**Background**

A car plant moves parts in racks that wait on fixed stands between store and line. It needs a low mobile robot that drives under a rack, lifts it off its stands and carries it away. The plant runs the fleet with its own fitters. Volume is 300 a year. The maker builds factory vehicles from sheet and plate; no mill in its shop takes a piece as large as the vehicle's body.

**Goals**

- Carry 1,000 kg on racks up to 1.6 x 1.2 m. Their centre of mass rides up to 1.1 m above the floor and 100 mm off the vehicle's middle.
- Raise the rack at least 40 mm clear of its stands, at 20 mm/s.
- Drive at 1.1 m/s laden and 1.7 m/s empty, with up to 1 m/s² sideways in curves.
- Let the rack keep its heading while the vehicle turns beneath it at 30 degrees a second.
- Run three hours laden on a charge.
- Let fitters change a wheel drive without removing body panels, and reach the fuses with the vehicle dead and the lift down.

**Constraints**

- Racks have a flat underside 440 mm above the floor. Two round sockets in it, 80 mm wide and 30 mm deep, lie on a diagonal, 720 mm apart lengthwise and 250 mm across. The stands leave a lane of 950 mm.
- The empty vehicle turns on the spot within a 1,650 mm circle.
- Indoor concrete, dusty and sometimes wet, with dips and sunken joints of up to 10 mm under any one wheel.
- Own mass 400 kg at most, for the workshop hoist.
- The charging docks serve 51.2 V lithium batteries through two contacts, 103 mm above the floor and 150 mm apart. Installed electrical load is 2.9 kW at most.
- People share the aisles; ISO 3691-4 applies.

## Design

**What the rack asks**

I start with 300 kg for the vehicle. The pieces add up to about 345 kg, so I size for 1,345 kg, or 13.2 kN. With the rack's centre at 1.1 m and the vehicle's at about 0.25 m, the whole has its centre at 0.88 m. A rack 100 mm off the middle moves it 74 mm.

The rack also sets the heights. Lowered, the load face is at 388 mm and the locating cones end at 412, which leaves 28 mm under the rack. Raised, the face is at 488. Of the 100 mm stroke, 52 closes the gap and 48 lifts. The cones are 76 mm across, 2 mm a side less than their sockets, and taper to a rounded top, so that they catch a badly parked rack.

A plain rectangle 1,494 mm long and 830 wide would sweep a 1,709 mm circle. I make both ends arcs about the turning centre, and the vehicle sweeps only its own length over the safety edges, 1,494 mm.

**Six wheels on a bad floor**

Two driven wheels on the middle axle steer by their speed difference and turn the vehicle on the spot. Casters carry the ends. If all six were fixed to the chassis, a 10 mm dip would leave a drive wheel hanging. Sprung drive wheels lose too, because the total mass varies fourfold: a spring that gives grip laden takes most of the weight off the casters when empty.

So each drive wheel shares a rocker with the rear caster on its side, pivoted midway, and the two front casters share an axle that swings about the vehicle's length. The chassis stands on three pivots, and load spreads by leverage alone. Rockers and axle swing 2 degrees each way, which gives about 18 mm between the two wheels of each.

With a centred load the front axle takes 265/825 of the weight, 4.2 kN, and each drive wheel 2.2 kN. With the rack 100 mm off in the worst direction, the lighter drive wheel keeps 1.4 kN. At a friction of 0.5 it grips with 0.7 kN, against a rated pull of 40 N m / 0.09 m = 0.44 kN. Both wheels pull 0.89 kN. Rolling at 2% takes 0.26 kN, and the rest accelerates the vehicle at 0.47 m/s². Each wheel has a 750 W servo of 2.4 N m behind a 20:1 reducer, whose own bearings carry the wheel.

The rocker is a 20 mm S355 beam. With 3.05 kN on its heavier wheel, 265 mm from the pivot, it bends with about 100 MPa beside the pivot hole, the welded boss not counted. The casters are rated at 5.9 kN each.

Three points are narrower than four. The centre of mass lies 204 mm from the triangle's side. The off-centre rack uses 74 of that and a 1 m/s² curve 84.

**Raising a tonne inside a low body**

Rack, turntable and lift frame weigh 10.9 kN together. A scissor folded to 10 degrees would need 10.9 / tan 10° = 62 kN, and it would fill the middle, where the battery belongs. Four 32 x 10 ball screws near the corners share the load instead, with at most 4 kN each for an off-centre rack at rest. Their nuts turn and the screws don't. One 08B chain joins the four nuts, so they can't get out of step. One 750 W servo with a 25:1 reducer gives about 28 kN at 20 mm/s. The chain pulls about 380 N.

Ball screws dislike side load. Each bears on its ear of the lift frame through a spherical and a sliding washer, with 1 mm of freedom. Two 30 mm posts take the side load. The near one is held both ways; the far one's guide swings, so the pitch of the posts can't jam them. In a 1 m/s² curve the near post takes 1.1 kN at 131 mm from its bush, which is 55 MPa.

The lift frame needs four ears, two post sockets and a round bearing seat in one stiff piece. It is sand cast in A356, with drafted walls, and milled on its seats.

For the rack's heading, a slewing ring sits inside this frame. Starting a 1.6 x 1.2 m rack to 30 degrees a second in one second takes about 180 N m. A 400 W servo through 50:1 and 9:1 gives 450. The top plate carries no wiring, so it turns endlessly.

**A chassis that nobody can mill**

The chassis is laser-cut S355, tenoned and MAG welded in a jig. Since it can't be machined as a whole, accuracy comes from tools that go to it. A magnetic drill cuts the holes of the four lift seats and both guide shelves through one bushed template. Each pivot is reamed through both of its plates in one pass. The screw housings stand on peel shims with 0.05 mm layers, which set height and plumb.

The skin is 2 mm sheet, cut flat and then rolled. Both lids are vacuum formed in ABS as one shell, then parted. Large press tools don't suit 300 a year.

**Sight, power and cables**

A safety scanner hangs in a V-shaped slot in each end and sees about 257 degrees. Two safety edges back them up. The 54 Ah battery lies low, ahead of the drive axle. The drives sit on the rear deck, the computer and safety controller on the front one. Cables pass the wheels in a tray on each side, and a guard over each wheel keeps the spray off them. The five cables to the lift hang in loops between two clamps.

**Building and repairing it**

The order is chassis, front axle, screws and chain, then skirts, decks and upper wall, then lift frame and turntable. The rockers go in after all these, from below, so they can leave the same way. With the vehicle on blocks, a fitter unplugs the motor, takes off two caps, draws the pivot pin, unscrews the pin that limits the swing and lets the rocker down; the panels stay on. Each lid slides out lengthwise after four screws, all beyond the lowered top plate, and the main and control fuses then lie open.

**Against the brief**

- **Payload and offset:** met by calculation for casters, screws and posts, and for rockers short of fatigue. With the rack off the middle in a 1 m/s² curve, a rocker's wheels carry up to 4.0 kN each (caster rating 5.9) and its beam 130 MPa (yield 345), a screw about 5 kN (rating 47.1) and the near post 55 MPa (yield 305). Fatigue at the rocker's boss weld is to be worked out. Lift frame, slewing ring, top plate, front axle and chassis are to be load-tested.
- **Lift:** met, 48 mm clear at 20 mm/s.
- **Speeds:** 1.1 m/s laden is met at rated torque, which holds up to 1.4 m/s. With 25:1 reducers the motors would reach 1.7 m/s only without load, and the empty vehicle would fall short. At 20:1 they reach 2.1 m/s without load, for a fifth less pull; the top speed is to be tested.
- **Curves:** met, with 46 mm in hand. Hard braking in the same curve can use up all of that, and the axle then leans on its stop. So in curves the drives brake on a ramp of 1 m/s², which takes 33 mm and leaves 13. They do so even when a scanner or stop button trips, and lose torque and supply only after it; the safety controller watches the wheels' speed meanwhile. That ramp and a spring-brake stop, as after a power failure, are to be tilt-tested. A 10 mm dip takes about 5 of those 13 mm and the front casters' trail about 6, so whether the ramp must be gentler is to be worked out from the measured centre of mass. Wheels locked by their spring brakes could slow the vehicle at up to 1.7 m/s² and take up to 55 mm, so the torque of those brakes must be limited.
- **Rack heading:** met, 450 N m against about 180.
- **Running time:** to be tested. Rolling takes 0.26 kN x 1.1 m/s = 290 W, or 410 W at 70% efficiency, and electronics and lights about 150 W. At 560 W, 80% of 2.76 kWh lasts some four hours.
- **Service:** met by the layout for the main and control fuses. The I/O board, which has fuses too, lies partly under the lowered top plate, and the battery's fuse is in its case; how to reach these is to be worked out. For the wheel drive, the reach to the plugs on top of the motor is to be tested.
- **Lane:** met, 860 mm wide over the isolator knob and the pivot cap opposite.
- **Under the rack:** met, with 28 mm over the cones.
- **Turning circle:** met, 1,494 mm.
- **Floor:** met for wheel contact; a 10 mm dip tilts a rocker or the axle by 1.1 degrees. Starting with a caster against a square 10 mm edge is to be tested with a centred rack: it takes 2.1 kN x 0.88 = 1.9 kN, close to the 2.2 kN that both drive wheels grip with. With the rack 100 mm forward it is missed: it takes 2.4 kN against 1.9, so the rocker pivots must move nearer the drive wheels. How far is to be worked out against tipping backward, and against the gusset and the notch of the main wall, which lie in the way. Wet or dusty concrete isn't covered yet: the start with a centred rack needs a friction of 0.42, so the tyres' grip there is to be tested, and the sealing of the electrics worked out.
- **Mass:** about 345 kg, met on the sum of the pieces; to be weighed.
- **Docks and electrical load:** met without the side sensors and nut brakes named below. The contacts lie 103 mm above the floor and 150 mm apart. Three 750 W motors, one of 400 W and a 240 W converter make 2,890 W. That leaves 10 W, so the additions must run on the same converter; whether it can feed them is to be worked out.
- **ISO 3691-4:** missed without the side sensors and nut brakes named below; the rest is to be tested, stopping distance included.

Some weak spots remain. Beside each wheel the scanners leave a blind triangle, 640 mm long and 400 deep. A safety sensor on each side must watch it, with a second, narrow field for the lane, where the stands are only 45 mm away; type, place and that field are to be worked out. The gap between top plate and lid closes from 108 to 8 mm without a guard, so the lift may move only at standstill with both fields and both sides clear. Ball screws can run back under load, so one motor brake and one chain hold up the rack. Each nut must get a spring brake of its own; torque and room are to be worked out. Starting with all casters turned across asks for an estimated 55 N m a wheel, above the rated 40 but well under the 120 peak. With 2.75 degrees of swing a rocker's tail would come within 0.9 mm of the rear slot's floor; the 2 degrees leave 3.7 mm, and a 10 mm dip needs only 1.1 degrees. Pivots nearer the drive wheels lift the tail further, so that gap must be worked out with them. The front axle comes out only upward, after the front deck and skirt and all that is fitted over them. A battery change needs a hoist or blocks.

**Open points**

None of these changes is in the model below.

- **Holding up its release:** side sensors, nut brakes, rocker pivots, limited torque of the wheels' spring brakes.

design.py (build123d, millimetres) builds the pieces and their assembly, and ends with product, the parts list, where each made piece names the folder of its shop programs. Its other words: bodies: what moves as one, the first standing still; joins: how the copies of a body hold; joints: a tree, each at 0 in the pose drawn; stops: copies that meet at the end of a range; couples: gears, screws, belts and cables; rolls: how it runs on the floor; cables: drawn only; order: each copy with the way it comes from, and how far; show: about six seconds of the product at work; along: threaded on before the wire is fixed; carries: the load of its use; yearly: how many are made in a year; spec: the ratings, loads, sizes and flows of such a product; drives: what moves each axis; tools: tool points with their payload. Part 1 of 5:

FILE: design.py
"""Rack-lifting mobile robot for 1,000 kg: differential drive on two rockers, swinging front axle, four-screw lift, turntable."""
import math

from build123d import *


# ---- Skin. x runs forward, the drive axle is at x = 0, and the ends are arcs about the turning centre.
END_R, HALF_W, CORNER_R = 725, 415, 70
CORNER_FLAT = 4  # the rolls need a straight between corner and end arc
SKIN_T = 2
CLEARANCE, SLOT_Z0, SLOT_Z1, CREASE_Z, TOP_Z = 31, 143, 182, 307, 325
RIM_Z = 302  # the formed lid meets the rolled wall here
SEAM = 0.5
CHAMFER_W, LID_T, LID_GAP, LID_DRAFT, LID_BENDS = 40, 3, 9, 3, (7, 12)
ARCH_R, ARCH_Z = 100, 97
SLOT_END_X, SLOT_NOSE = 320, (592, 60)  # the scanner slot's wall runs from the side to its nose
SLOT_SCREWS, SLOT_SCREW_Z, GRILLE_AT = (100, 215, 290), 163, 385  # measured along that wall
APRON_X, APRON_Z, APRON_SCREW = 182, 88, (141, 122)  # the upper wall comes down round the wheel arch
COVER_ANGLE = 10  # a cover runs from the apron round each front corner, to this bearing
SKIRT_POST, COVER_STUD, COVER_STUD_L = (655, 250), (210, 122), 16
STITCH_X, STITCH_ANGLES, STITCH_L = (200, 360, 520), (14, 26), 15  # lands on the skirt's edge keep the covers' seam and take the welds
LIGHT_Z, LIGHT_H, LIGHT_X, LIGHT_Y, LIGHT_T = 277, 20, 384, 68, 2
LIGHT_LAP, LIGHT_WEB = 3, 10  # the strip laps its window, and a web carries the window through the rolls
BUMPER_Z, BUMPER_H, BUMPER_OUT, BUMPER_ANGLE, RAIL_T = 63, 22, 22, 31, 5
BUMPER_SCREWS, BUMPER_LEAD = (-28, -14, 0, 14, 28), 11.5  # degrees round the end
CONTACT_ANGLE, CONTACT_Z, CONTACT, CONTACT_R = 6, 103, (58, 44, 12), 709
CONTACT_BLOCK, CONTACT_PITCH, CONTACT_TAP, BLOCK_PITCH, BLOCK_SCREW_BACK = (40, 76, 92), 36, 7, 56, 12
TERMINAL_D, TERMINAL_L, LUG_T, LUG_L, LUG_D, CONE_WASHER_T = 14, 36, 2, 24, 6.8, 1.5
EYE, EYE_Z, EYE_NOTCH_R = (90, 25), 294, 10  # the depth camera's face
EYE_GLASS, PROJECTOR_X, PROJECTOR_D = (76, 13), -12, 10
BROW, BROW_R = (116, 47), 7  # the lid swells over that camera
STATUS, STATUS_Z = (26, 14), 198
TAB, TAB_HOLE, TAB_X, TAB_ANGLE = (62, 30), 50, (450, 540), 15
HIGH_TAB_X, SHORT_STANDOFF, LID_STUD = 45, 25, (7, 3.5, 13, 2)  # shoulder and head of the studs that the lids' inner ends slide under
PROP_AT = (425, 155)  # under the lids' inner edge

# ---- Controls on the near side, as (x, z)
STOP_AT, CUP_D, CUP_DEPTH, CUP_WALL, CUP_STUD = (-288, 255), 72, 36, 3, 48
DISPLAY_AT, SCREEN, DISPLAY_STUDS = (-151, 249), (111, 62), (142, 0)
ISOLATOR_AT, RING_D, RING_T, RING_SCREW_R, KNOB_D = (0, 252), 96, 4, 38, 52
PANEL_AT, PANEL, PANEL_SCREWS = (233, 245), (184, 80, 1.5), (170, 66)
BUTTONS, SELECTORS, KEY_AT = [(-62, -14), (-22, -14), (18, -14)], [(-42, 20), (-2, 20)], (60, 0)
BACKING_T = 4

# ---- Welded chassis
BASE_T, PLATE_T, SEAT_T, FRONT_PAD_T, REAR_PAD_T = 5, 8, 12, 12, 15
FLOOR_Z = CLEARANCE + BASE_T
SEAT_Z = SLOT_Z0 - SKIN_T
WALL_Z = SEAT_Z - SEAT_T
WALL_Y, BAY_X, CHEEK_Y = 318, 410, HALF_W - SKIN_T  # outer faces of main walls, bulkheads and cheeks
CROSS_T, MIDDLE_X, MIDDLE_T = 6, 54, 4
HUMP_X, HUMP_Z, NOTCH_X, NOTCH_Z = 200, 250, 72, 168
MOTOR_NOTCH, FLANGE_NOTCH_Y = (46, 108), 298
SEAT_X, SEAT_Y, SEAT_ARM_X, GUSSET_X = 235, 183, 315, 243
TENON, BULKHEAD_TENON_Y, CHEEK_TENON = 40, 230, 30
RIB_Y, RIB_END, NOSE_L, BAY_R = 170, 610, 70, 84
RIB_NOTCH = (30, 4)  # width and corner radius of the notch that stops the front axle
BRACE, BRACE_T, BRACE_VENT_D = (60, 58), 4, 6  # reach from the bulkhead, and height
POST_D, SPIGOT = 16, (10, 4)
DECK_POSTS = [(440, 140), (440, -140), (545, 50), (545, -50)]
MOTOR_POSTS = [(-380, 160), (-205, 160), (-205, -30), (-380, -30)]
LOOM_HOLE = (122, 200, 30)
CLINCH = {4: (5.4, 7.9), 5: (6.4, 8.7)}  # clinch nuts: shank and body

# ---- Running gear
WHEEL_D, WHEEL_W, WHEEL_Y = 180, 55, 412
AXLE_Z = WHEEL_D / 2
HUB_FACE_D, HUB_BOSS_D, HUB_PCD, JACK_PCD, JACK_ANGLES = 125, 52, 84, 92, (54, 126, 234, 306)
HUB_CUP_D, HUB_WEB, TYRE_GRIP = 110, 15, 0.08  # the tyre's steel band is pressed on with this interference (H7/s6)
PIVOT_X, PIVOT_Z, CAP_D, CAP_T, CAP_PCD = -265, 95, 80, 5, 64
STOP_PIN_X, STOP_PIN_Z, STOP_CAP_D = -472, 106, 34
PIN_D, PIN_HEAD, PIN_PULL, END_FLOAT = 25, (32, 4, 27), (10, 15), 0.5  # head: across, high and over its flats; thread for a puller
STOP_PIN_D, STOP_THREAD_D, STOP_RELIEF, STOP_HEX, LUG_PLAY = 14, 12, 1.6, (12, 10), 0.3
BEAM_Y, BEAM_T, BEAM_HEAD, ROCK = 325, 20, 118, 2  # inner face of the beam, and its swing each way
BEAM_BELLY_Z, BEAM_NECK, STOP_SLOT_W = 50, (-80, 48, 20), 17  # the beam's underside at the stop slot; place, depth and blend of its neck
BOSS_D, BOSS_SPIGOT_D, BUSH_OD, BUSH_L, BUSH_FLANGE = 40, 37, 28, 21.5, (35, 1.5)
BUSH_GRIP = 0.06  # wrapped bushes are sold this much over their H7 seats
BOSS_Y = WALL_Y + BUSH_FLANGE[1] + END_FLOAT
BOSS_L = CHEEK_Y - PLATE_T - WALL_Y - 2 * (BUSH_FLANGE[1] + END_FLOAT)
DRIVE_FLANGE, DRIVE_FLANGE_T, DRIVE_PCD, DRIVE_PILOT, DRIVE_RATIO = 110, 12, 130, 100, 20
CASTER_X, CASTER_Y, CASTER_D = (-530, 560), 262, 80
CASTER_H, CASTER_TRAIL, CASTER_W, CASTER_PLATE, CASTER_HOLES = 100, 35, 60, (85, 108, 8), (60, 84)
# The front casters share an axle that swings about x, as far as the rockers and on the same boss, bushes and pin, so the chassis stands on three points
SWING_Z, AXLE_BEAM_X, AXLE_HUB = 80, 558, 62  # the pivot; the beam's rear face, clear of the deck posts; its square middle
AXLE_LAND, AXLE_ARM, AXLE_BLEND_R = (150, 198), (14, 10), 40  # from and to y, the land that meets the stop; the arm over the pad, high at root and tip
FRONT_PAD, FRONT_PAD_Y = (92, 140), 250
AXLE_LUG_END, AXLE_TENON_Y = 35, 70  # a lug's height at the ribs, and its tenons
AXLE_CAP, AXLE_CAP_PITCH = (70, 35, 8), 50
AXLE_BOSS_X = AXLE_BEAM_X + BEAM_T + BEAM_Y - BOSS_Y  # front end of the boss
AXLE_LUG_X = (AXLE_BOSS_X - BOSS_L - BUSH_FLANGE[1] - END_FLOAT - PLATE_T, AXLE_BOSS_X + BUSH_FLANGE[1] + END_FLOAT)  # rear faces
TRAY_L, TRAY_Y, TRAY_Z = 716, 350, (160, 178, 220)  # cable tray: foot of its flange, underside, top of its lip
TRAY_SCREW_X, TRAY_SCREW_Z, TIE_X = (-190, -90, 90, 190), 167, (-320, -220, -60, 60, 220, 320)
TRAY_RELIEF_R = 4
MUDGUARD_R, MUDGUARD_TAB, MUDGUARD_SCREWS = 103, 50, (30, 212)  # the wheel guard's inside clears the arch

# ---- Lift, drawn raised
STROKE, OVERRUN = 100, 2.5
COLUMN_X, COLUMN_Y, SCREW_D, LEAD = 330, 245, 32, 10
FLANGE_D, FLANGE_T = 80, 25
FRAME, FRAME_Z, FRAME_H, EAR_T, FRAME_NOTCH = (764, 560), 367, 61, 30, (263, 183)
SIDE_BULGE_R, END_BULGE_X, END_BULGE_R = 298, 230, 180
FRAME_WALL, FRAME_FLOOR, FRAME_BEAM_X, FRAME_BEAM_Y, DRAFT, SPOT, SPOT_D = 12, 12, (175, 235), 256, 1.5, 2, 16
EAR_Z = FRAME_Z + FRAME_H - EAR_T
JOURNAL_D, FLANGE_PCD, SHAFT_KEY_L, KEY = 20, 60, 25, (18, 6, 3.5, 2.8)  # DIN 6885 key: length, width, depth in shaft and hub
# Each ear lies on a spherical washer pair and a sliding washer, so a screw takes thrust alone. FLOAT is the play at its flange, up and down.
BALL_WASHER, BALL_WASHER_SEAT, SLIDE_WASHER, FLOAT = (21, 36, 10, 27), 1, (22, 38, 1.5), 0.5  # DIN 6319: bore, outside, height, radius
END_WASHER, JOURNAL_L, SIDE_FLOAT = (24, 2), 21, 1  # the ears and the far guide give so far each way
FLANGE_Z = EAR_Z - FLOAT - FLANGE_T
EAR_RECESS = BALL_WASHER[2] + SLIDE_WASHER[2] - BALL_WASHER_SEAT - FLOAT
NUT_D, NUT_L, NUT_FLANGE, NUT_PCD, NUT_Z = 50, 90, (80, 12), 65, 248  # DIN 69051 nut, 32 x 10
NUT_ANGLES = (0, 45, 135, 180, 225, 315)
NUT_FOOT_Z = NUT_Z + NUT_FLANGE[1] - NUT_L
BEARING, BEARING_Z = (60, 95, 36), 180  # two 7012 back to back
HOUSING_D, HOUSING_PCD, HOUSING_RELIEF, CAP_RING_T = 122, 108, 86, 4
SHIM, DOWEL, DOWEL_PITCH = (6.4, 16, 2), (8, 20), 72  # a peel shim under each housing screw sets height and plumb, two dowels set the place
HOUSING_Z = SEAT_Z + SHIM[2]
HOUSING_H = BEARING_Z + BEARING[2] - HOUSING_Z
GUIDE_AT, GUIDE_D = (84, 260), 30  # two posts under the frame take the side loads
GUIDE_L, GUIDE_SOCKET, GUIDE_BOSS_D, GUIDE_BUSH = 150, 40, 46, (34, 16, 42, 2)  # bush: outside, length and flange
GUIDE_BAR, GUIDE_PITCH, GUIDE_SHELF = (116, 45, 15), 90, (120, 56)  # each bush sits in a flat bar, on two shoulder screws
GUIDE_BOLT, GUIDE_THREAD, GUIDE_WASHER_T = (12, 16, 18, 8), (10, 16), 0.5  # ISO 7379: shoulder and head; thread
COLLAR_D, BUFFER_T = 40, 3
COLLAR_Z = FLOOR_Z + BUFFER_T + STROKE
COLLAR_H = NUT_FOOT_Z - OVERRUN - COLLAR_Z
LOCK_NUT_T, SLEEVE_Z = 11, 167  # KM12
PITCH, ROLLER_D, TOOTH_T, TEETH, IDLER_TEETH, LINKS = 12.7, 8.51, 7.2, 25, 15, 220  # 08B-1 chain
TOOTH_TIP, TOOTH_RELIEF = 2.6, (1.6, 6.2)  # height over the pitch circle; ISO 606 side relief, deep and high
CHAIN_Z = NUT_Z - TOOTH_T / 2
LIFT_DRIVE_AT, LIFT_RATIO, LIFT_BOX, LIFT_BOLTS, LIFT_AXIS_Z = (-270, 125), 25, 90, 70, 107
IDLER_SLOT, IDLER_W = (-340, 15, 46), 16  # middle and length of the tensioning slot; it takes up more than a pair of links
IDLER_BLOCK, DRAW_Y, DRAW_Z, DRAW_LUG = (30, 40), 17, 14, (30, 26)  # the draw screw lies beside the idler and over the motor plate
MOTOR_PLATE_Z = SLOT_Z1 + PLATE_T
GUARD, GUARD_WINDOW, GUARD_POST_L, COVER_T = (796, 630), (-170, 245, 280), 85, 2  # chain guard and gear cover
KEEPER_R, KEEPER = 68, (16, 35)  # a keeper behind the chain at each nut lets no roller rise over a tooth
CHAIN_RAIL, RAIL_GROOVE, RAIL_PITCH, RAIL_END = 20, (13, 10.5), (500, 384), 8  # square slide rails under the side spans and the front span
RAIL_Z = SEAT_Z + GUARD_POST_L
GUIDE_Z = RAIL_Z + GUIDE_WASHER_T
ROD_AT, ROD_D = (165, -267), 12
ROD_L, ROD_SINK, SWITCH_GAP, SWITCH_LEAD = 220, 21, 2, 5
HOME_AT, CLAMP_AT = (-135, 232), (-80, 45)
# The lift's cables bend between two split clamps, one under the frame and one on the base plate. Heights count from a clamp's feet.
CLAMP_W, CLAMP_L, CLAMP_H, CLAMP_FOOT = 16, 30, (8, 90), 19  # both jaws' width; where they begin and end; from the jaw to the foot's screw
CLAMP_SCREWS, CLAMP_SQUEEZE = (16, 82), 0.1
CLAMP_WAYS = [(9, 30, 12), (6, 42, 8), (5, 52, 5), (5, 61, 5), (4, 70, 4)]  # cable, height and diameter of its groove

# ---- Turntable
TABLE, TABLE_R, TABLE_Z = (1030, 780, 25), 60, 433
PAD, PAD_X, PAD_CORNER = (250, 750, 30), 360, 55
CONE_D, CONE_TOP_D, CONE_H, CONE_Y = 76, 24, 24, 125
PAD_SCREW_X, PAD_SCREW_Y, CONE_SHANK_D, TABLE_EYE_D = 85, (CONE_Y, 260), 30, 80
HOIST_PITCH = (400, 520)  # four M12 threads for eye bolts, to hoist the robot
LIMITER_D, LIMITER_FLANGE, LIMITER_L, WASHER_T = 12, (17, 1.5), 21, 1.6  # they keep the screws' load off the pads and the frame's ears
POCKET_DEPTH, POCKET_R, HUB_POCKET_D = 20, 12, 390
POCKETS = [(262, 497, -105, 105), (215, 497, 145, 240), (215, 497, -240, -145), (15, 480, 280, 372), (15, 480, -372, -280)]
MODULE, RING_TEETH, PINION_TEETH, BACKLASH, TURN_RATIO = 3, 162, 18, 0.2, 50
RING_Z, RING_BORE, RING_RACE, RING_STEP, INNER_PCD, OUTER_PCD, RING_BOLTS = 383, 356, 415, 8, 382, 450, 12
PINION_Z, PINION_W, TURN_PCD, TURN_PILOT = 393, 28, 84, 50
PINION_ANGLE = 96 * 360 / RING_TEETH
TURN_REDUCER_D, TURN_NECK_D, TURN_REDUCER_H, TURN_TIE_BOLTS = 152, 104, 45, 12

# ---- Electrics
DECK_T, DECK_X = 3, 400
DECK_Z = SLOT_Z1 + DECK_T
BATTERY, BATTERY_X, BATTERY_FEET, BATTERY_PLAY = (300, 360, 220), 217, (250, 310), 3
BATTERY_PLUG, BATTERY_PLUG_Z = (40, 14, 26), 60  # its plugs sit low, so that they come out first when the battery is let down
BELLY, BELLY_SCREWS = (330, 430, 3), (130, 203)
STRAP_AT, STRAP, STRAP_RUN = (570, 100), (25, 3), (-75, -45, -15, 15)  # earthing strap: width and thickness; its ends and bends from the screw
EYELET = (9, 16, 0.8)  # shank, flanges and their thickness
SCANNER_X, SCANNER, HOOD_D = 650, (106, 106, 80), (92, 102)
CAMERA, CAMERA_HOLES, CAMERA_BRIDGE_Z, BRIDGE_FOOT_Y = (50, 50, 30), 38, 130, 68
BOARD, BOARD_HOLES, BOARD_AT, BOARD_LIFT = (110, 150, 1.6), (100, 140), (520, 220), 9
BOARD_PLUGS = {"supply": (-44, 48), "computer": (-44, -48), "safety": (-44, -24), "bus": (-44, 24), "home": (10, -62),
               "light 1": (44, 48), "light 2": (44, 24), "light 3": (44, 0), "light 4": (44, -24), "sounder": (44, -48)}
SERVO_80, SERVO_60 = (80, 130), (60, 75)  # frame and stator length
BRAKE_L, ENCODER_L, PLUG_H, POWER_PLUG_Z = 32, 24, 20, 55
ENCODER_PLUGS = (-11, 11)  # the encoders of wheels and turntable have one for the drive and one for the safety controller
SOUNDER, SOUNDER_PITCH = (56, 24, 36), 40
CLIP_W, CLIP_T, CLIP_LINER, CLIP_BEND, CLIP_WIDE = 12, 0.8, 1.5, 1.5, 14.4  # P-clips: band, rubber, bend of the upper leg, width over the rubber
CLIP_REACH, CLIP_RUBBER = {15: 14.5, 12: 13.5, 4: 11}, {15: (6.74, 293), 12: (5.93, 289), 4: (3.21, 268)}  # by bore: middle to screw; the rubber's straight and arc
CLIP_WALL, CLIP_LEGS = CLIP_T + CLIP_LINER, 2 * CLIP_T + 0.2
PLATE_CLIPS = [(-368, 119, -55), (-220, 72, 0), (-360, 58, 0)]  # x, y and bearing on the motor plate: two for the far wheel's cables, one for the lift's
FLOOR_CLIPS = [(-330, -160, 0), (-220, -160, 0), (-330, -100, 0), (-150, -100, 0)]  # on the base plate: two for the near wheel's, two for the turntable's
WALL_CLIP, LEAD_CLIP, HOME_CLIP = (-130, 150), (-65, -150, 90), (-135, 70, 90)
FOOT, FOOT_T = 12, 3
DECK_UNITS = {  # size, pitch of the holes in each foot, and places. The fuses lie beyond the top plate's end.
    "Servo drive": ((130, 70, 58), 58, [(-520, y) for y in (185, 98, -98, -185)]),
    "Distribution block": ((110, 60, 30), 0, [(-490, 0)]),
    "Converter": ((110, 70, 40), 50, [(-486, 265)]),
    "Brake release": ((60, 80, 70), 60, [(-597, 270)]),
    "Contactor": ((70, 50, 62), 0, [(-465, -262), (-465, -318)]),
    "Main fuse": ((64, 30, 26), 0, [(-580, -290)]),
    "Control fuse": ((50, 20, 24), 0, [(-580, -250)]),
    "Precharge resistor": ((70, 28, 24), 0, [(-575, -326)]),
    "Computer": ((130, 150, 55), 130, [(525, -195)]),
    "Safety controller": ((90, 215, 65), 150, [(477, 0)]),
    "Radio": ((70, 50, 28), 0, [(530, -315)]),
    "Gyro": ((50, 36, 20), 0, [(600, 105)]),
}


def in_rows(names, per_row, dx, dy, d):
    """Sockets of diameter d on a grid about the middle of a unit's top."""
    rows = math.ceil(len(names) / per_row)
    return {name: ((k % per_row - (per_row - 1) / 2) * dx, (k // per_row - (rows - 1) / 2) * dy, d) for k, name in enumerate(names)}


SOCKETS = {  # (x, y, diameter) on each unit's top; every lead has one of its own
    "Servo drive": {"plus": (-52, 0, 14), "minus": (-34, 0, 14), "bus in": (36, 20, 12), "bus out": (36, -20, 12), "release": (54, 10, 8), "torque off": (54, -10, 10)},
    "Distribution block": in_rows([f"{pole} {way}" for pole in ("plus", "minus") for way in ("in", 4, 3, 2, 1, "converter")], 6, 17, 32, 12),
    "Converter": {"plus": (-38, -16, 10), "minus": (-38, 16, 10), "board": (38, -16, 14), "release": (38, 16, 8)},
    "Brake release": in_rows(["near", "far", "supply", "loop out", "monitor", "loop in"], 2, 28, 26, 8),
    "Contactor": {"in": (-18, 0, 12), "out": (18, 0, 12), "in tap": (-18, 16, 6), "out tap": (18, 16, 6), "coil": (0, -14, 8)},
    "Main fuse": {"in": (-20, 0, 12), "out": (20, 0, 12), "tap": (4, 6, 7)},
    "Control fuse": {"in": (-16, 0, 8), "out": (16, 0, 8)},
    "Precharge resistor": {"in": (-25, 0, 8), "out": (25, 0, 8)},
    "Computer": in_rows(["display", "radio", "battery", "depth camera", "floor camera", "gyro", "rack camera", "supply", "safety", "board"], 2, 90, 28, 12),
    "Safety controller": in_rows(["near stop", "red", "green", "near encoder", "blue", "key", "contactor 1", "contactor 2", "selector", "lift up", "lift down", "release selector",
                                  "rear edge", "computer", "front scanner", "turn encoder", "drives", "release unit", "torque off 1", "torque off 2", "torque off 3",
                                  "rear scanner", "torque off 4", "front edge", "far encoder", "far stop", "supply"], 3, 28, 24, 12),
    "Radio": {"computer": (0, 10, 12)},
    "Gyro": {"computer": (0, 0, 10)},
}

PITCHES = {3: 0.5, 4: 0.7, 5: 0.8, 6: 1, 8: 1.25, 10: 1.5, 12: 1.75, 16: 2}
CLEAR = {3: 3.4, 4: 4.5, 5: 5.5, 6: 6.6, 8: 9, 10: 11, 12: 13.5}
SINK = {6: (11, 7), 8: (14, 9), 10: (18, 11), 12: (20, 13)}  # counterbores for cap screws
UP, DOWN = (Align.CENTER, Align.CENTER, Align.MIN), (Align.CENTER, Align.CENTER, Align.MAX)
CUT = Mode.SUBTRACT
SIDES = (-1, 1)  # near and far side, or rear and front end


# ======================================================================= Places and sketches
def polar(r, angle):
    return r * math.cos(math.radians(angle)), r * math.sin(math.radians(angle))


def circle_of(pcd, count, start=0):
    return [polar(pcd / 2, start + 360 * k / count) for k in range(count)]


def corners(length, width):
    """The corners of a rectangle about the origin; two points if it has no width."""
    return sorted({(a * length / 2, b * width / 2) for a in SIDES for b in SIDES})


def facing(angle, r, z):
    """Looks outward from the vertical axis at that bearing: local z is out, local y is up."""
    return Rot(0, 0, angle + 90) * Pos(0, -r, z) * Rot(90, 0, 0)


def outward(side, x, y, z):
    """Looks out of the near (-1) or far (1) side, y from the middle."""
    return Pos(x, 0, 0) * facing(90 * side, y, z)


def upright(y):
    """Stands a plate, drawn as (x, z), with its underside at y and its thickness toward -y."""
    return Pos(0, y, 0) * Rot(90, 0, 0)


def at_end(end):
    return Rot(0, 0, 90 - 90 * end)


FLIP = Rot(180, 0, 0)
END_ANGLE = math.degrees(math.asin((HALF_W - CORNER_R) / math.hypot(END_R - CORNER_R, CORNER_FLAT)) - math.atan(CORNER_FLAT / (END_R - CORNER_R)))
COLUMNS = [(COLUMN_X, -COLUMN_Y), (COLUMN_X, COLUMN_Y), (-COLUMN_X, COLUMN_Y), (-COLUMN_X, -COLUMN_Y)]
PINION_AT = polar(MODULE * (RING_TEETH + PINION_TEETH) / 2, PINION_ANGLE)
TURN_BOLTS = [(PINION_AT[0] + x, PINION_AT[1] + y) for x, y in circle_of(TURN_PCD, 4, PINION_ANGLE + 45)]
CLAMP_BOLTS = [(CLAMP_AT[0] + s * (CLAMP_W / 2 + CLAMP_FOOT), CLAMP_AT[1]) for s in SIDES]
SLOT_RUN = Vector(SLOT_NOSE[0] - SLOT_END_X, CHEEK_Y - SLOT_NOSE[1])
SIDE_TAB_SPOTS = [Pos(x, 0, 0) * Rot(0, 0, 90 * s) * Pos(CHEEK_Y - TAB_HOLE, 0, 0) for x in (HIGH_TAB_X, *TAB_X) for s in SIDES]
HIGH_TAB_SPOTS = SIDE_TAB_SPOTS[:2]
TAB_SPOTS = SIDE_TAB_SPOTS[2:] + [Rot(0, 0, s * TAB_ANGLE) * Pos(END_R - SKIN_T - 0.15 - TAB_HOLE, 0, 0) for s in SIDES]
PROP_SPOTS = [Pos(PROP_AT[0], s * PROP_AT[1], 0) for s in SIDES]
KEEPER_AT = tuple(c + p for c, p in zip((COLUMN_X, COLUMN_Y), polar(KEEPER_R, 45)))
GUARD_SPOTS, COVER_SPOTS = corners(2 * KEEPER_AT[0], 2 * KEEPER_AT[1]), corners(400, FRAME[1] - FRAME_WALL) + corners(FRAME[0] - FRAME_WALL, 280)
GUIDES = [(GUIDE_AT[0], s * GUIDE_AT[1]) for s in SIDES]
GUIDE_HOLES, DOWEL_HOLES, HOUSING_HOLES = corners(GUIDE_PITCH, 0), corners(DOWEL_PITCH, 0), circle_of(HOUSING_PCD, 4, 45)
CONE_SPOTS = [(s * PAD_X, s * CONE_Y) for s in SIDES]
PAD_HOLES = [p for y in PAD_SCREW_Y for p in corners(2 * PAD_SCREW_X, 2 * y)]
BELLY_HOLES = [(BATTERY_X + k * BELLY_SCREWS[0], s * BELLY_SCREWS[1]) for k in (-1, 0, 1) for s in SIDES]
BATTERY_HOLES = [(BATTERY_X + x, y) for x, y in corners(*BATTERY_FEET)]
BRIDGE_HOLES = corners(40, 2 * BRIDGE_FOOT_Y)
SCANNER_HOLES = corners(SCANNER[0] - 14, SCANNER[1] - 14)
RING_SCREWS = [polar(RING_SCREW_R, a) for a in (0, 90, 180)]


def clip_holes(bore, *clips):
    return [tuple(Vector(x, y) + Vector(polar(CLIP_REACH[bore], bearing + 90)))[:2] for x, y, bearing in clips]


def on_slot_wall(side, along, z):
    """Looks out of the front slot wall, `along` from its outer end."""
    x, y, _ = Vector(SLOT_END_X, -CHEEK_Y) + SLOT_RUN.normalized() * along
    return Pos(x, -side * y, 0) * facing(side * math.degrees(math.atan2(SLOT_RUN.X, SLOT_RUN.Y)), 0, z)


def plan(inset=0.0):
    """The body seen from above, so far inside the skin."""
    way, r = Vector(polar(1, END_ANGLE)), CORNER_R - inset
    arc_end = way * (END_R - inset)
    centre = way * (END_R - CORNER_R) + Vector(-way.Y, way.X) * CORNER_FLAT
    with BuildSketch() as outline:
        with BuildLine():
            for a in SIDES:
                ThreePointArc((a * arc_end.X, -arc_end.Y), (a * (END_R - inset), 0), (a * arc_end.X, arc_end.Y))
                Line((-centre.X, a * (HALF_W - inset)), (centre.X, a * (HALF_W - inset)))
                for b in SIDES:
                    corner = [centre + Vector(polar(r, t)) for t in (END_ANGLE, 45 + END_ANGLE / 2, 90)]
                    Line((a * arc_end.X, b * arc_end.Y), (a * corner[0].X, b * corner[0].Y))
                    ThreePointArc(*[(a * p.X, b * p.Y) for p in corner])
        make_face()
    return outline.sketch


def band(outer, inner, end):
    """The front (1) or rear (-1) half of a strip that follows the skin."""
    with BuildSketch() as strip:
        add(plan(outer))
        add(plan(inner), mode=CUT)
        with Locations((-end * END_R, 0)):
            Rectangle(2 * END_R, 2 * END_R, mode=CUT)
    return strip.sketch


def folded(points, t, r):
    """The section of a sheet whose right-hand face follows the points, bent with inner radius r."""
    path = [Vector(p) for p in points]
    ways = [(b - a).normalized() for a, b in zip(path, path[1:])]
    lefts = [Vector(-w.Y, w.X) for w in ways]
    mitres = [lefts[0], *((a + b) / (1 + a.dot(b)) for a, b in zip(lefts, lefts[1:])), lefts[-1]]
    other = [p + m * t for p, m in zip(path, mitres)]
    with BuildSketch() as section:
        Polygon(*path, *other[::-1], align=None)
        for k in range(1, len(path) - 1):
            turns_left = ways[k - 1].cross(ways[k]).Z > 0
            fillet(section.vertices().sort_by_distance(path[k])[0], r + t * turns_left)
            fillet(section.vertices().sort_by_distance(other[k])[0], r + t * (not turns_left))
    return section.sketch


def half_section(points):
    """(radius, z) points as a face to revolve about z."""
    with BuildSketch(Plane.XZ) as section:
        Polygon(*points, align=None)
    return section.sketch


def rims(part, d, *heights):
    """The circular edges of that diameter, at these heights if any are given."""
    found = part.edges().filter_by(GeomType.CIRCLE).filter_by(lambda e: abs(e.radius - d / 2) < 1e-3)
    return [e for e in found if not heights or min(abs(e.arc_center.Z - z) for z in heights) < 1e-3]


def tapped_blind(d, depth):
    """What a tap and its drill take out of a blind hole that opens at z = 0."""
    core, deep = (d - PITCHES[d]) / 2, depth + 3 * PITCHES[d]
    with BuildPart() as hole:
        revolve(half_section([(0, 0), (0, -deep - 0.36 * core), (core, -deep), (core, -depth), (d / 2, -depth), (d / 2, 0)]), Axis.Z)
    return hole.part


def gear_outline(teeth):
    """Involute teeth, pressure angle 20; a tooth points along +x."""
    pitch = MODULE * teeth / 2
    base, root, tip = pitch * math.cos(math.radians(20)), pitch - 1.25 * MODULE, pitch + MODULE

    def half_angle(r):
        roll = math.acos(min(base / r, 1))
        involute = math.tan(math.radians(20)) - math.radians(20) - math.tan(roll) + roll
        return math.degrees((math.pi * MODULE / 2 - BACKLASH) / (2 * pitch) + involute)

    step = 360 / teeth
    with BuildLine() as tooth:
        for s in SIDES:
            ThreePointArc(*[polar(r, s * half_angle(r)) for r in (max(base, root), pitch, tip)])
            if base > root:
                Line(polar(root, s * half_angle(base)), polar(base, s * half_angle(base)))
        Line(polar(tip, -half_angle(tip)), polar(tip, half_angle(tip)))
        Line(polar(root, half_angle(root)), polar(root, step - half_angle(root)))
    with BuildSketch() as gear:
        make_face([edge.rotate(Axis.Z, k * step) for k in range(teeth) for edge in tooth.edges()])
    return gear.sketch


def pitch_radius(teeth):
    return PITCH / 2 / math.sin(math.pi / teeth)


def sprocket_outline(teeth):
    """Teeth for ISO 606 08B chain; a gap points along +x."""
    r, seat, step = pitch_radius(teeth), 0.52 * ROLLER_D, 360 / teeth
    flank, tip_r = Vector(r, 0) + Vector(polar(seat, 120)), r + TOOTH_TIP
    lean = Vector(polar(1, 30))
    tip = flank + lean * (math.sqrt(flank.dot(lean) ** 2 + tip_r ** 2 - flank.length ** 2) - flank.dot(lean))
    with BuildSketch() as wheel:
        with BuildLine():
            for k in range(teeth):
                a, b, c, d, e = [p.rotate(Axis.Z, k * step) for p in (Vector(tip.X, -tip.Y), Vector(flank.X, -flank.Y), Vector(r - seat, 0), flank, tip)]
                Line(a, b)
                ThreePointArc(b, c, d)
                Polyline(d, e, a.rotate(Axis.Z, step))
        make_face()
    return wheel.sketch


def sprocket_blank(teeth, spare=1.0):
    """A disc about z = 0 whose rim is relieved on both sides, so that the teeth lead a link on."""
    tip, half, (deep, high) = pitch_radius(teeth) + TOOTH_TIP, TOOTH_T / 2, TOOTH_RELIEF
    land = half - deep * (high + spare) / high
    with BuildPart() as blank:
        revolve(half_section([(0, -half), (tip - high, -half), (tip + spare, -land), (tip + spare, land), (tip - high, half), (0, half)]), Axis.Z)
    return blank.part


def toothed_disc(teeth):
    with BuildPart() as wheel:
        extrude(sprocket_outline(teeth), TOOTH_T, both=True)
        add(sprocket_blank(teeth), mode=Mode.INTERSECT)
    return wheel.part


def keyed_bore():
    with BuildSketch() as bore:
        Circle(JOURNAL_D / 2)
        Rectangle(JOURNAL_D / 2 + KEY[3], KEY[1], align=(Align.MIN, Align.CENTER))
    return bore.sketch


def key_spot(z):
    """Where a key lies in a journal: on its +x side, with its middle at z."""
    return Pos(JOURNAL_D / 2 - KEY[2], 0, z) * Rot(0, 90, 0)


def chain_run(idler_x):
    """The chain's way round its six sprockets, as (centre, teeth, hand, entry angle, wrap, straight to the next)."""
    wheels = [(c, TEETH, 1) for c in COLUMNS[:3]] + [(LIFT_DRIVE_AT, TEETH, -1), ((idler_x, IDLER_SLOT[1]), IDLER_TEETH, 1), (COLUMNS[3], TEETH, 1)]
    spans = []
    for (a, n, s), (b, m, t) in zip(wheels, wheels[1:] + wheels[:1]):
        offset, gap = s * pitch_radius(n) - t * pitch_radius(m), math.dist(a, b)
        spans.append((math.degrees(math.atan2(b[1] - a[1], b[0] - a[0]) + math.asin(offset / gap)), math.sqrt(gap ** 2 - offset ** 2)))
    return [(c, n, s, spans[k - 1][0] - 90 * s, s * (spans[k][0] - spans[k - 1][0]) % 360, spans[k][1]) for k, (c, n, s) in enumerate(wheels)]


def taut_idler_x():
    """Where the idler stands in its slot when the chain is taut."""
    tight, slack = IDLER_SLOT[0] - IDLER_SLOT[2], IDLER_SLOT[0] + IDLER_SLOT[2]
    for _ in range(40):
        x = (tight + slack) / 2
        length = sum(teeth * wrap / 360 + straight / PITCH for _, teeth, _, _, wrap, straight in chain_run(x))
        tight, slack = (x, slack) if length > LINKS else (tight, x)
    return x


def lay_chain():
    """The chain's pins, and each sprocket's place with a gap under the first pin that it carries."""
    pins, places, done = [], [], 0.0
    for centre, teeth, hand, entry, wrap, straight in chain_run(taut_idler_x()):
        step, r = hand * 360 / teeth, pitch_radius(teeth)
        places.append(Pos(*centre, 0) * Rot(0, 0, entry + (len(pins) - done) * step))
        while len(pins) < done + wrap / abs(step):
            pins.append(Vector(centre) + Vector(polar(r, entry + (len(pins) - done) * step)))
        done, leave = done + wrap / abs(step), entry + hand * wrap
        while len(pins) < min(done + straight / PITCH, LINKS):
            pins.append(Vector(centre) + Vector(polar(r, leave)) + Vector(polar((len(pins) - done) * PITCH, leave + 90 * hand)))
        done += straight / PITCH
    return pins, places


CHAIN_PINS, SPROCKET_PLACES = lay_chain()
NUT_PLACES = SPROCKET_PLACES[:3] + SPROCKET_PLACES[5:]
DRIVE_SPROCKET_PLACE, IDLER_PLACE = SPROCKET_PLACES[3:5]
CHAIN_X, CHAIN_Y = COLUMN_X + pitch_radius(TEETH), COLUMN_Y + pitch_radius(TEETH)
RAIL_POSTS = [(RAIL_PITCH[0] / 2, CHAIN_Y), (CHAIN_X, RAIL_PITCH[1] / 2)]
RAIL_SPOTS = corners(2 * RAIL_POSTS[0][0], 2 * CHAIN_Y) + [(CHAIN_X, s * RAIL_POSTS[1][1]) for s in SIDES]

# ======================================================================= Chassis, MAG welded in a jig
# Nothing on it is milled. After welding a magnetic drill cuts the holes of all four lift seats and both guide shelves through one
# bushed template, and drills and reams each pivot in one pass, through cheek and main wall or through both axle lugs.
def make_base_plate():
    with BuildPart() as plate:
        with BuildSketch() as outline:
            add(plan(2 * SKIN_T))
            Rectangle(2 * END_R, 2 * WALL_Y, mode=Mode.INTERSECT)
            with Locations(*[(x, s * WALL_Y) for x in CASTER_X for s in SIDES]):  # caster bays
                SlotCenterToCenter(2 * (WALL_Y - CASTER_Y), 2 * BAY_R, rotation=90, mode=CUT)
            with Locations(*[(0, s * WALL_Y) for s in SIDES]):  # the gearmotors rise in from below
                RectangleRounded(2 * MOTOR_NOTCH[0], 2 * (WALL_Y - MOTOR_NOTCH[1]), 15, mode=CUT)
                RectangleRounded(2 * NOTCH_X, 2 * (WALL_Y - FLANGE_NOTCH_Y), 5, mode=CUT)
            with Locations((BATTERY_X, 0)):  # the battery rises in from below, with its plugs
                RectangleRounded(BATTERY[0] + 2 * BATTERY_PLAY, BATTERY[1] + 2 * BATTERY_PLAY, 8, mode=CUT)
            with Locations(*[Pos(0, 0, -place.position.Z) * place for place in BATTERY_PLUGS]):
                RectangleRounded(BATTERY_PLUG[0] + 2 * BATTERY_PLAY, 2 * (BATTERY_PLUG[1] + BATTERY_PLAY), 3, mode=CUT)
            with GridLocations(2 * BAY_X - CROSS_T, 2 * BULKHEAD_TENON_Y, 2, 2):
                Rectangle(CROSS_T + 0.4, TENON + 0.4, mode=CUT)
            with GridLocations(2 * GUSSET_X, 2 * COLUMN_Y, 2, 2):
                Rectangle(CROSS_T + 0.4, TENON + 0.4, mode=CUT)
            with GridLocations(0, 2 * RIB_Y, 1, 2), Locations(((BAY_X + RIB_END) / 2, 0)):
                Rectangle(TENON + 0.4, PLATE_T + 0.4, mode=CUT)
            with Locations(*[(x + PLATE_T / 2, s * AXLE_TENON_Y) for x in AXLE_LUG_X for s in SIDES]):
                Rectangle(PLATE_T + 0.4, TENON + 0.4, mode=CUT)
        extrude(amount=BASE_T)
        Hole(32)  # the floor camera looks through here
        with Locations(*POST_SPOTS, *corners(2 * SKIRT_POST[0], 2 * SKIRT_POST[1])):
            Hole(SPIGOT[0] / 2 + 0.15)
        with Locations(*BASE_TAPS):
            Hole(3)
        with Locations(*clip_holes(15, *FLOOR_CLIPS), *clip_holes(12, LEAD_CLIP)):
            Hole(2.5)
    return plate.part


POST_SPOTS = [(e * x, e * y) for e in SIDES for x, y in DECK_POSTS] + MOTOR_POSTS
BLOCK_HOLES = [Rot(0, 0, s * CONTACT_ANGLE) * Pos(CONTACT_R - BLOCK_SCREW_BACK, y, 0) for s in SIDES for y in (-BLOCK_PITCH / 2, BLOCK_PITCH / 2)]
BATTERY_PLUGS = [Pos(LOOM_HOLE[0], s * BATTERY[1] / 2, BATTERY_PLUG_Z) * Rot(0, 0, 90 * s - 90) for s in SIDES]  # power, data; local y is outward
BATTERY_PLUGS += [Pos(BATTERY_X + BATTERY[0] / 2, 0, BATTERY_PLUG_Z) * Rot(0, 0, -90)]  # charge
BASE_TAPS = BELLY_HOLES + BRIDGE_HOLES + CLAMP_BOLTS + [(p.position.X, p.position.Y) for p in BLOCK_HOLES] + [STRAP_AT]
# The rod's end uncovers the upper switch just before the top, and covers the lower one just before the bottom.
LIMIT_SPOTS = [(ROD_AT[0], FRAME_Z - ROD_L - drop) for drop in (SWITCH_LEAD, STROKE - SWITCH_LEAD)]


def make_main_wall():
    """Drawn as (x, z). The hump carries the bending over the gearmotor's notch; the nose props a caster rib's brace, and the forked tail the stop pin."""
    with BuildPart() as wall:
        with BuildSketch() as outline:
            half = [(NOTCH_X, NOTCH_Z), (NOTCH_X, FLOOR_Z), (BAY_X, FLOOR_Z), (BAY_X, WALL_Z), (SEAT_X - 5, WALL_Z), (HUMP_X, HUMP_Z)]
            Polygon(*half, *[(-x, z) for x, z in half[::-1]], align=None)
            fillet(outline.vertices().filter_by(lambda v: v.Y > WALL_Z + 1), 20)
            with Locations((BAY_X, FLOOR_Z)):
                Rectangle(NOSE_L, CASTER_H - FLOOR_Z, align=Align.MIN)
            Polygon((-BAY_X, FLOOR_Z), (-BAY_X, WALL_Z), (STOP_PIN_X - 8, WALL_Z), (STOP_PIN_X - 8, STOP_PIN_Z - 18), (-BAY_X - 15, FLOOR_Z), align=None)
            with Locations((STOP_PIN_X - 10, STOP_PIN_Z)):
                SlotCenterToCenter(22, STOP_PIN_D + 2 * LUG_PLAY, mode=CUT)
        extrude(amount=PLATE_T)
        with Locations((PIVOT_X, PIVOT_Z)):
            Hole(PIN_D / 2)  # H7, reamed in one pass with the cheek
        with Locations(*[(x, TRAY_SCREW_Z) for x in TRAY_SCREW_X], (WALL_CLIP[0], WALL_CLIP[1] + CLIP_REACH[15])):
            Hole(2.5)
        with Locations(LOOM_HOLE[:2], (-LOOM_HOLE[0], LOOM_HOLE[1])):
            Hole(LOOM_HOLE[2] / 2)
        with Locations(*LIMIT_SPOTS):  # M12 x 1
            Hole(6)
    return wall.part


def make_bulkhead():
    """Drawn as (y, z)."""
    with BuildPart() as bulkhead:
        with BuildSketch():
            with Locations((0, (FLOOR_Z + WALL_Z) / 2)):
                Rectangle(2 * (WALL_Y - PLATE_T), WALL_Z - FLOOR_Z)
                with GridLocations(170, 0, 2, 1):
                    SlotOverall(120, 40, mode=CUT)
            with Locations(*[(s * BULKHEAD_TENON_Y, FLOOR_Z) for s in SIDES]):
                Rectangle(TENON, 2 * (BASE_T - 1))
        extrude(amount=CROSS_T)
    return bulkhead.part


def make_middle_bulkhead():
    """Drawn as (y, z). Ties the main walls' humps together and takes the lift guides' load across the robot."""
    wall, step, under = WALL_Y - PLATE_T, GUIDE_AT[1] - GUIDE_SHELF[1] / 2, RAIL_Z - SEAT_T
    half = [(FLANGE_NOTCH_Y, FLOOR_Z), (FLANGE_NOTCH_Y, NOTCH_Z), (wall, NOTCH_Z), (wall, under), (step, under), (step, RAIL_Z)]
    with BuildPart() as bulkhead:
        with BuildSketch():
            Polygon(*half, *[(-y, z) for y, z in half[::-1]], align=None)
            with Locations((0, (FLOOR_Z + RAIL_Z) / 2)), GridLocations(116, 0, 4, 1):
                RectangleRounded(90, 136, 40, mode=CUT)
        extrude(amount=MIDDLE_T)
    return bulkhead.part


def make_guide_shelf():
    """Carries a lift guide in the corner of main wall and middle bulkhead. Its front corner is cut back from the grommet."""
    (rear, inner), (front, outer) = [(GUIDE_AT[0] + s * GUIDE_SHELF[0] / 2, GUIDE_AT[1] + s * GUIDE_SHELF[1] / 2) for s in SIDES]
    wall = WALL_Y - PLATE_T
    with BuildPart() as shelf:
        with BuildSketch():
            Polygon((rear, inner), (front, inner), (front, outer - 10), (LOOM_HOLE[0] - 25, wall), (rear, wall), align=None)
        extrude(amount=SEAT_T / 2, both=True)
        with Locations(GUIDE_AT):
            Hole(GUIDE_D / 2 + 4)
            with Locations(*GUIDE_HOLES):
                Hole(GUIDE_THREAD[0] / 2)
    return shelf.part


def make_gusset():
    """Drawn as (y, z)."""
    with BuildPart() as gusset:
        with BuildSketch():
            with Locations((SEAT_Y + 8, FLOOR_Z)):
                Rectangle(WALL_Y - PLATE_T - SEAT_Y - 8, WALL_Z - FLOOR_Z, align=Align.MIN)
            with Locations((COLUMN_Y, FLOOR_Z)):
                Rectangle(TENON, 2 * (BASE_T - 1))
        extrude(amount=CROSS_T)
    return gusset.part


def make_lift_seat():
    """Carries a lift housing on its shims; its arm reaches over the rocker and is tenoned into the cheek."""
    shoulder, tenon = CHEEK_Y - PLATE_T, SEAT_ARM_X - CHEEK_TENON
    with BuildPart() as seat:
        with BuildSketch() as outline:
            Polygon((SEAT_X, SEAT_Y), (BAY_X, SEAT_Y), (BAY_X, WALL_Y), (SEAT_ARM_X, WALL_Y), (SEAT_ARM_X, CHEEK_Y), (tenon, CHEEK_Y), (tenon, shoulder), (SEAT_X, shoulder), align=None)
            fillet(outline.vertices().sort_by_distance((SEAT_ARM_X, WALL_Y, 0))[0], 15)
        extrude(amount=SEAT_T / 2, both=True)
        with Locations((COLUMN_X, COLUMN_Y)):
            Hole(COLLAR_D / 2 + 5)
            with Locations(*DOWEL_HOLES):
                Hole(DOWEL[0] / 2)  # H7
            with Locations(*HOUSING_HOLES):
                Hole(3)
        with Locations(KEEPER_AT, *RAIL_POSTS):
            Hole(2.5)
    return seat.part


def make_rear_cheek():
    """Drawn as (x, z). The outer lug of the rocker's pivot."""
    tail, nose = STOP_PIN_X - 22, -APRON_SCREW[0] + 16
    with BuildPart() as cheek:
        with BuildSketch():
            Polygon((nose, 104), (nose, SEAT_Z), (tail, SEAT_Z), (tail, 84), (PIVOT_X - 30, 48), (PIVOT_X + 30, 48), align=None)
            with Locations((CHEEK_TENON / 2 - SEAT_ARM_X, SEAT_Z)):
                Rectangle(CHEEK_TENON + 0.4, 2 * SEAT_T, mode=CUT)
        extrude(amount=PLATE_T)
        with Locations((PIVOT_X, PIVOT_Z)):
            Hole(PIN_D / 2)  # H7, reamed in one pass with the main wall
            with Locations(*circle_of(CAP_PCD, 6, 30)):
                Hole(2.5)
        with Locations((STOP_PIN_X, STOP_PIN_Z)):
            Hole(STOP_THREAD_D / 2)  # M12 x 1
        with Locations((-APRON_SCREW[0], APRON_SCREW[1])):
            Hole(4)
    return cheek.part


def make_front_cheek():
    """Drawn as (x, z). Backs apron and corner cover; the cover's stud drops into the slot."""
    nose = APRON_SCREW[0] - 16
    with BuildPart() as cheek:
        with BuildSketch():
            Polygon((nose, 104), (SEAT_ARM_X, 104), (SEAT_ARM_X, SEAT_Z), (nose, SEAT_Z), align=None)
            with Locations((SEAT_ARM_X - CHEEK_TENON / 2, SEAT_Z)):
                Rectangle(CHEEK_TENON + 0.4, 2 * SEAT_T, mode=CUT)
            with Locations((COVER_STUD[0], SEAT_Z)):
                SlotCenterToCenter(2 * (SEAT_Z - COVER_STUD[1]), 7, rotation=90, mode=CUT)
        extrude(amount=PLATE_T)
        with Locations(APRON_SCREW):
            Hole(4)
    return cheek.part


def make_caster_rib():
    """Drawn as (x, z). Carries the axle lugs; the floor of its notch stops the axle's swing."""
    with BuildPart() as rib:
        with BuildSketch():
            with Locations((BAY_X, FLOOR_Z)):
                Rectangle(RIB_END - BAY_X, CASTER_H - FLOOR_Z, align=Align.MIN)
            with Locations(((BAY_X + RIB_END) / 2, FLOOR_Z)):
                Rectangle(TENON, 2 * (BASE_T - 1))
            with Locations((AXLE_BEAM_X + BEAM_T / 2, CASTER_H)):
                RectangleRounded(RIB_NOTCH[0], 2 * (CASTER_H - SWING_Z), RIB_NOTCH[1], mode=CUT)
        extrude(amount=PLATE_T)
    return rib.part


BRACE_L = WALL_Y - PLATE_T - RIB_Y - PLATE_T / 2


def make_rib_brace():
    """With bulkhead and base plate, whose corner is the y axis, it makes a closed box that takes a caster rib's moment out to the main wall."""
    reach, height = BRACE
    with BuildPart() as brace:
        extrude(Plane.XZ * folded([(reach, 0), (reach, height), (0, height)], BRACE_T, 1.5 * BRACE_T), BRACE_L / 2, both=True)
        with Locations((reach / 2, 0)):
            Hole(BRACE_VENT_D / 2)
    return brace.part


AXLE_CAP_HOLES = corners(AXLE_CAP_PITCH, 0)


def make_rear_axle_lug():
    """Drawn as (y, z). Spans the caster ribs and carries one end of the front axle's pin."""
    rib = RIB_Y - PLATE_T / 2
    half = [(rib, FLOOR_Z), (rib, FLOOR_Z + AXLE_LUG_END), (AXLE_HUB / 2, SWING_Z + AXLE_HUB / 2)]
    with BuildPart() as lug:
        with BuildSketch():
            Polygon(*half, *[(-y, z) for y, z in half[::-1]], align=None)
            with Locations(*[(s * AXLE_TENON_Y, FLOOR_Z) for s in SIDES]):
                Rectangle(TENON, 2 * (BASE_T - 1))
        extrude(amount=PLATE_T)
        with Locations((0, SWING_Z)):
            Hole(PIN_D / 2)  # H7, reamed through both lugs in one pass
    return lug.part


def make_front_axle_lug():
    """The rear lug's blank, tapped for the axle cap."""
    with BuildPart() as lug:
        add(make_rear_axle_lug())
        with Locations((0, SWING_Z)), Locations(*AXLE_CAP_HOLES):
            Hole(3)
    return lug.part


def post(top, thread):
    with BuildPart() as bar:
        Cylinder(POST_D / 2, top - FLOOR_Z, align=UP)
        Cylinder(SPIGOT[0] / 2, SPIGOT[1], align=DOWN)
        chamfer(rims(bar, POST_D, top - FLOOR_Z) + rims(bar, SPIGOT[0], -SPIGOT[1]), 0.5)
        with Locations((0, 0, top - FLOOR_Z)):
            add(tapped_blind(thread, 2 * thread + 2), mode=CUT)
    return bar.part


def make_deck_post():
    return post(SLOT_Z1, 8)


def make_skirt_post():
    return post(SEAT_Z, 6)


# ======================================================================= Rockers, front axle and wheels
STOP_ARM = Vector(STOP_PIN_X - PIVOT_X, STOP_PIN_Z - PIVOT_Z)
STOP_BEARING = math.degrees(math.atan2(STOP_ARM.Y, STOP_ARM.X))
STOP_SWING = ROCK - math.degrees((STOP_SLOT_W - STOP_PIN_D) / 2 / STOP_ARM.length)  # to the centre of each end of the slot


def make_rocker_beam():
    """Drawn as (x, z): gearmotor at the head, pivot in the middle, caster under the tail. The belly carries the caster's twist past the stop slot."""
    head, tail = BEAM_HEAD / 2, CASTER_X[0] - 48
    neck_x, neck, blend = BEAM_NECK
    with BuildLine() as pin_track:
        CenterArc((PIVOT_X, PIVOT_Z), STOP_ARM.length, STOP_BEARING - STOP_SWING, 2 * STOP_SWING)
    with BuildPart() as beam:
        with BuildSketch() as outline:
            Polygon((head, AXLE_Z - head), (head, AXLE_Z + head), (-head, AXLE_Z + head), (neck_x, AXLE_Z + neck / 2), (PIVOT_X + 30, 122), (-400, 122),
                    (STOP_PIN_X + 25, 131), (STOP_PIN_X - 25, 129), (tail, 122), (tail, 90), (STOP_PIN_X - 25, 71), (STOP_PIN_X, BEAM_BELLY_Z),
                    (STOP_PIN_X + 25, BEAM_BELLY_Z), (-400, 65), (PIVOT_X - 60, 56), (PIVOT_X + 30, 56), (neck_x, AXLE_Z - neck / 2), (-head, AXLE_Z - head), align=None)
            fillet(outline.vertices().group_by(Axis.X)[-1], 8)
            fillet(outline.vertices().filter_by_position(Axis.X, neck_x - 1, neck_x + 1), blend)
            SlotArc(pin_track.wire(), STOP_SLOT_W, mode=CUT)
        extrude(amount=BEAM_T)
        with Locations((PIVOT_X, PIVOT_Z)):
            Hole(BOSS_SPIGOT_D / 2 + 0.1)
        with Locations((0, AXLE_Z)):
            Hole(DRIVE_PILOT / 2)
            with Locations(*circle_of(DRIVE_PCD, 4, 45)):
                Hole(4)
    return beam.part


def make_rocker_boss():
    """Its shoulder sets it square to the beam for welding."""
    with BuildPart() as boss:
        Cylinder(BOSS_SPIGOT_D / 2, BOSS_L, align=UP)
        with Locations((0, 0, BOSS_L)):
            Cylinder(BOSS_D / 2, BOSS_Y + BOSS_L - BEAM_Y - BEAM_T, align=DOWN)
        Hole(BUSH_OD / 2)  # H7, bored after welding; on a rocker, with the reducer's seat
        chamfer(rims(boss, BUSH_OD) + rims(boss, BOSS_SPIGOT_D, 0) + rims(boss, BOSS_D, BOSS_L), 1)
    return boss.part


def make_rear_pad():
    """Welded to the beam with a 7 mm fillet above and below; the caster's plate leaves room for the lower one."""
    with BuildPart() as pad:
        with BuildSketch() as outline:
            Rectangle(CASTER_PLATE[0] + 7, 2 * (BEAM_Y - CASTER_Y))
            fillet(outline.vertices().group_by(Axis.Y)[0], 10)
        extrude(amount=REAR_PAD_T / 2, both=True)
        with Locations(*corners(*CASTER_HOLES)):
            Hole(4)
    return pad.part


def make_axle_beam():
    """Drawn as (y, z). Each land lies on a ray from the pivot, so it comes down flat in its rib's notch; each arm lies on a front pad."""
    hub, pad_top = AXLE_HUB / 2, CASTER_H + FRONT_PAD_T
    land = [(y, SWING_Z + y * math.tan(math.radians(ROCK))) for y in AXLE_LAND]
    back = [(y, pad_top + AXLE_ARM[0]) for y in AXLE_LAND[::-1]]
    half = [(hub, SWING_Z - hub), *land, (AXLE_LAND[1], pad_top), (CASTER_Y, pad_top), (CASTER_Y, pad_top + AXLE_ARM[1]), *back, (hub, SWING_Z + hub)]
    with BuildPart() as beam:
        with BuildSketch() as outline:
            Polygon(*half, *[(-y, z) for y, z in half[::-1]], align=None)
            fillet(outline.vertices().filter_by(lambda v: abs(v.X) < RIB_Y), AXLE_BLEND_R)
        extrude(amount=BEAM_T)
        with Locations((0, SWING_Z)):
            Hole(BOSS_SPIGOT_D / 2 + 0.1)
    return beam.part


def make_front_pad():
    """Its slot takes the axle beam's end. Welded with a 5 mm fillet along the arm and round that end; the caster's plate leaves room for it."""
    with BuildPart() as pad:
        with BuildSketch():
            with Locations((CASTER_X[1], FRONT_PAD_Y)):
                RectangleRounded(*FRONT_PAD, 10)
            with Locations((AXLE_BEAM_X + BEAM_T / 2, 0)):
                Rectangle(BEAM_T + 0.4, 2 * AXLE_LAND[1], mode=CUT)
        extrude(amount=FRONT_PAD_T / 2, both=True)
        with Locations((CASTER_X[1], CASTER_Y)), Locations(*corners(*CASTER_HOLES)):
            Hole(4)
    return pad.part


PIN_L, PIN_RELIEF_R, PIN_RELIEF_D = CHEEK_Y - WALL_Y + PLATE_T + 2, 1, 23


def make_pivot_pin():
    """One diameter through cheek, rocker and main wall, or through the front axle and its lugs. Its head seats at z = 0; with the cap off, a screw in the head draws it out."""
    head_d, head_h, flats = PIN_HEAD
    with BuildPart() as pin:
        with BuildSketch():
            Circle(head_d / 2)
            Rectangle(2 * head_d, flats, mode=Mode.INTERSECT)
        extrude(amount=head_h)
        Cylinder(PIN_D / 2 - 0.015, PIN_L, align=DOWN)  # f7, hardened and ground
        chamfer(rims(pin, PIN_D - 0.03, -PIN_L), 2)
        with BuildSketch(Plane.XZ):  # relief for the grinding wheel
            with Locations((head_d / 2, -PIN_RELIEF_R)):
                SlotOverall(head_d - PIN_RELIEF_D, 2 * PIN_RELIEF_R)
        revolve(axis=Axis.Z, mode=CUT)
        with Locations((0, 0, head_h)):
            add(tapped_blind(*PIN_PULL), mode=CUT)
    return pin.part


CAP_POCKET_DEPTH = PIN_HEAD[1] - SKIN_T + 0.2


def cap_pocket():
    with BuildSketch() as pocket:
        RectangleRounded(PIN_HEAD[0] + 1, PIN_HEAD[2] + 0.2, 6)
    return pocket.sketch


def make_pivot_cap():
    """The pocket in its back holds the pivot pin in, and keeps it from turning."""
    with BuildPart() as cap:
        Cylinder(CAP_D / 2, CAP_T, align=UP)
        chamfer(rims(cap, CAP_D, CAP_T), 1)
        extrude(cap_pocket(), CAP_POCKET_DEPTH, mode=CUT)
        with Locations((0, 0, CAP_T)), Locations(*circle_of(CAP_PCD, 6, 30)):
            CounterSinkHole(CLEAR[5] / 2, 5.6, counter_sink_angle=90)
    return cap.part


AXLE_CAP_POCKET, AXLE_CAP_LEAD = PIN_HEAD[1] + 0.2, 0.5


def make_axle_cap():
    """The pocket in its back holds the front axle's pin in, and keeps it from turning."""
    with BuildPart() as cap:
        Box(*AXLE_CAP, align=UP)
        extrude(cap_pocket(), AXLE_CAP_POCKET, mode=CUT)
        chamfer(cap.faces().sort_by(Axis.Z)[0].inner_wires()[0].edges(), AXLE_CAP_LEAD)
        with Locations(*AXLE_CAP_HOLES):
            Hole(CLEAR[6] / 2)
    return cap.part


STOP_PIN_L, STOP_THREAD_L = CHEEK_Y - WALL_Y + STOP_HEX[1], PLATE_T - 0.5


def make_stop_pin():
    """Screwed into the cheek from inside by its hexagon, M12 x 1; its tail lies in the main wall's fork."""
    with BuildPart() as pin:
        Cylinder(STOP_PIN_D / 2, STOP_PIN_L - STOP_HEX[1], align=DOWN)
        extrude(hexagon(STOP_HEX[0]), -STOP_PIN_L)
        Cylinder(STOP_THREAD_D / 2, STOP_THREAD_L, align=UP)
        with BuildSketch():  # thread relief
            Circle(STOP_THREAD_D / 2)
            Circle(STOP_THREAD_D / 2 - 0.75, mode=CUT)
        extrude(amount=STOP_RELIEF, mode=CUT)
        chamfer(rims(pin, STOP_THREAD_D, STOP_THREAD_L), 0.7)
        with Locations((0, 0, STOP_THREAD_L)):
            add(tapped_blind(6, 15), mode=CUT)
    return pin.part


def make_stop_cap():
    with BuildPart() as cap:
        Cylinder(STOP_CAP_D / 2, CAP_T, align=UP)
        chamfer(rims(cap, STOP_CAP_D, CAP_T), 1)
        with Locations((0, 0, CAP_T)):
            CounterSinkHole(CLEAR[6] / 2, 6.72, counter_sink_angle=90)
    return cap.part


def make_wheel_hub():
    """The outer face is z = 0; the reducer's nose lies in the cup behind the web."""
    with BuildPart() as hub:
        Cylinder((HUB_FACE_D + TYRE_GRIP) / 2, WHEEL_W, align=DOWN)
        with Locations((0, 0, -HUB_WEB)):
            Cylinder(HUB_CUP_D / 2, WHEEL_W, align=DOWN, mode=CUT)
        Hole(HUB_BOSS_D / 2)  # H7 on the reducer's boss
        Cylinder(33, 2, align=DOWN, mode=CUT)
        chamfer(rims(hub, HUB_BOSS_D) + rims(hub, HUB_CUP_D, -WHEEL_W) + rims(hub, HUB_FACE_D + TYRE_GRIP), 1)
        with Locations(*circle_of(HUB_PCD, 5, 180)):
            CounterBoreHole(CLEAR[8] / 2, SINK[8][0] / 2, SINK[8][1])
        with Locations(*[polar(JACK_PCD / 2, a) for a in JACK_ANGLES]):  # M6, to jack the wheel off
            Hole(3)
    return hub.part
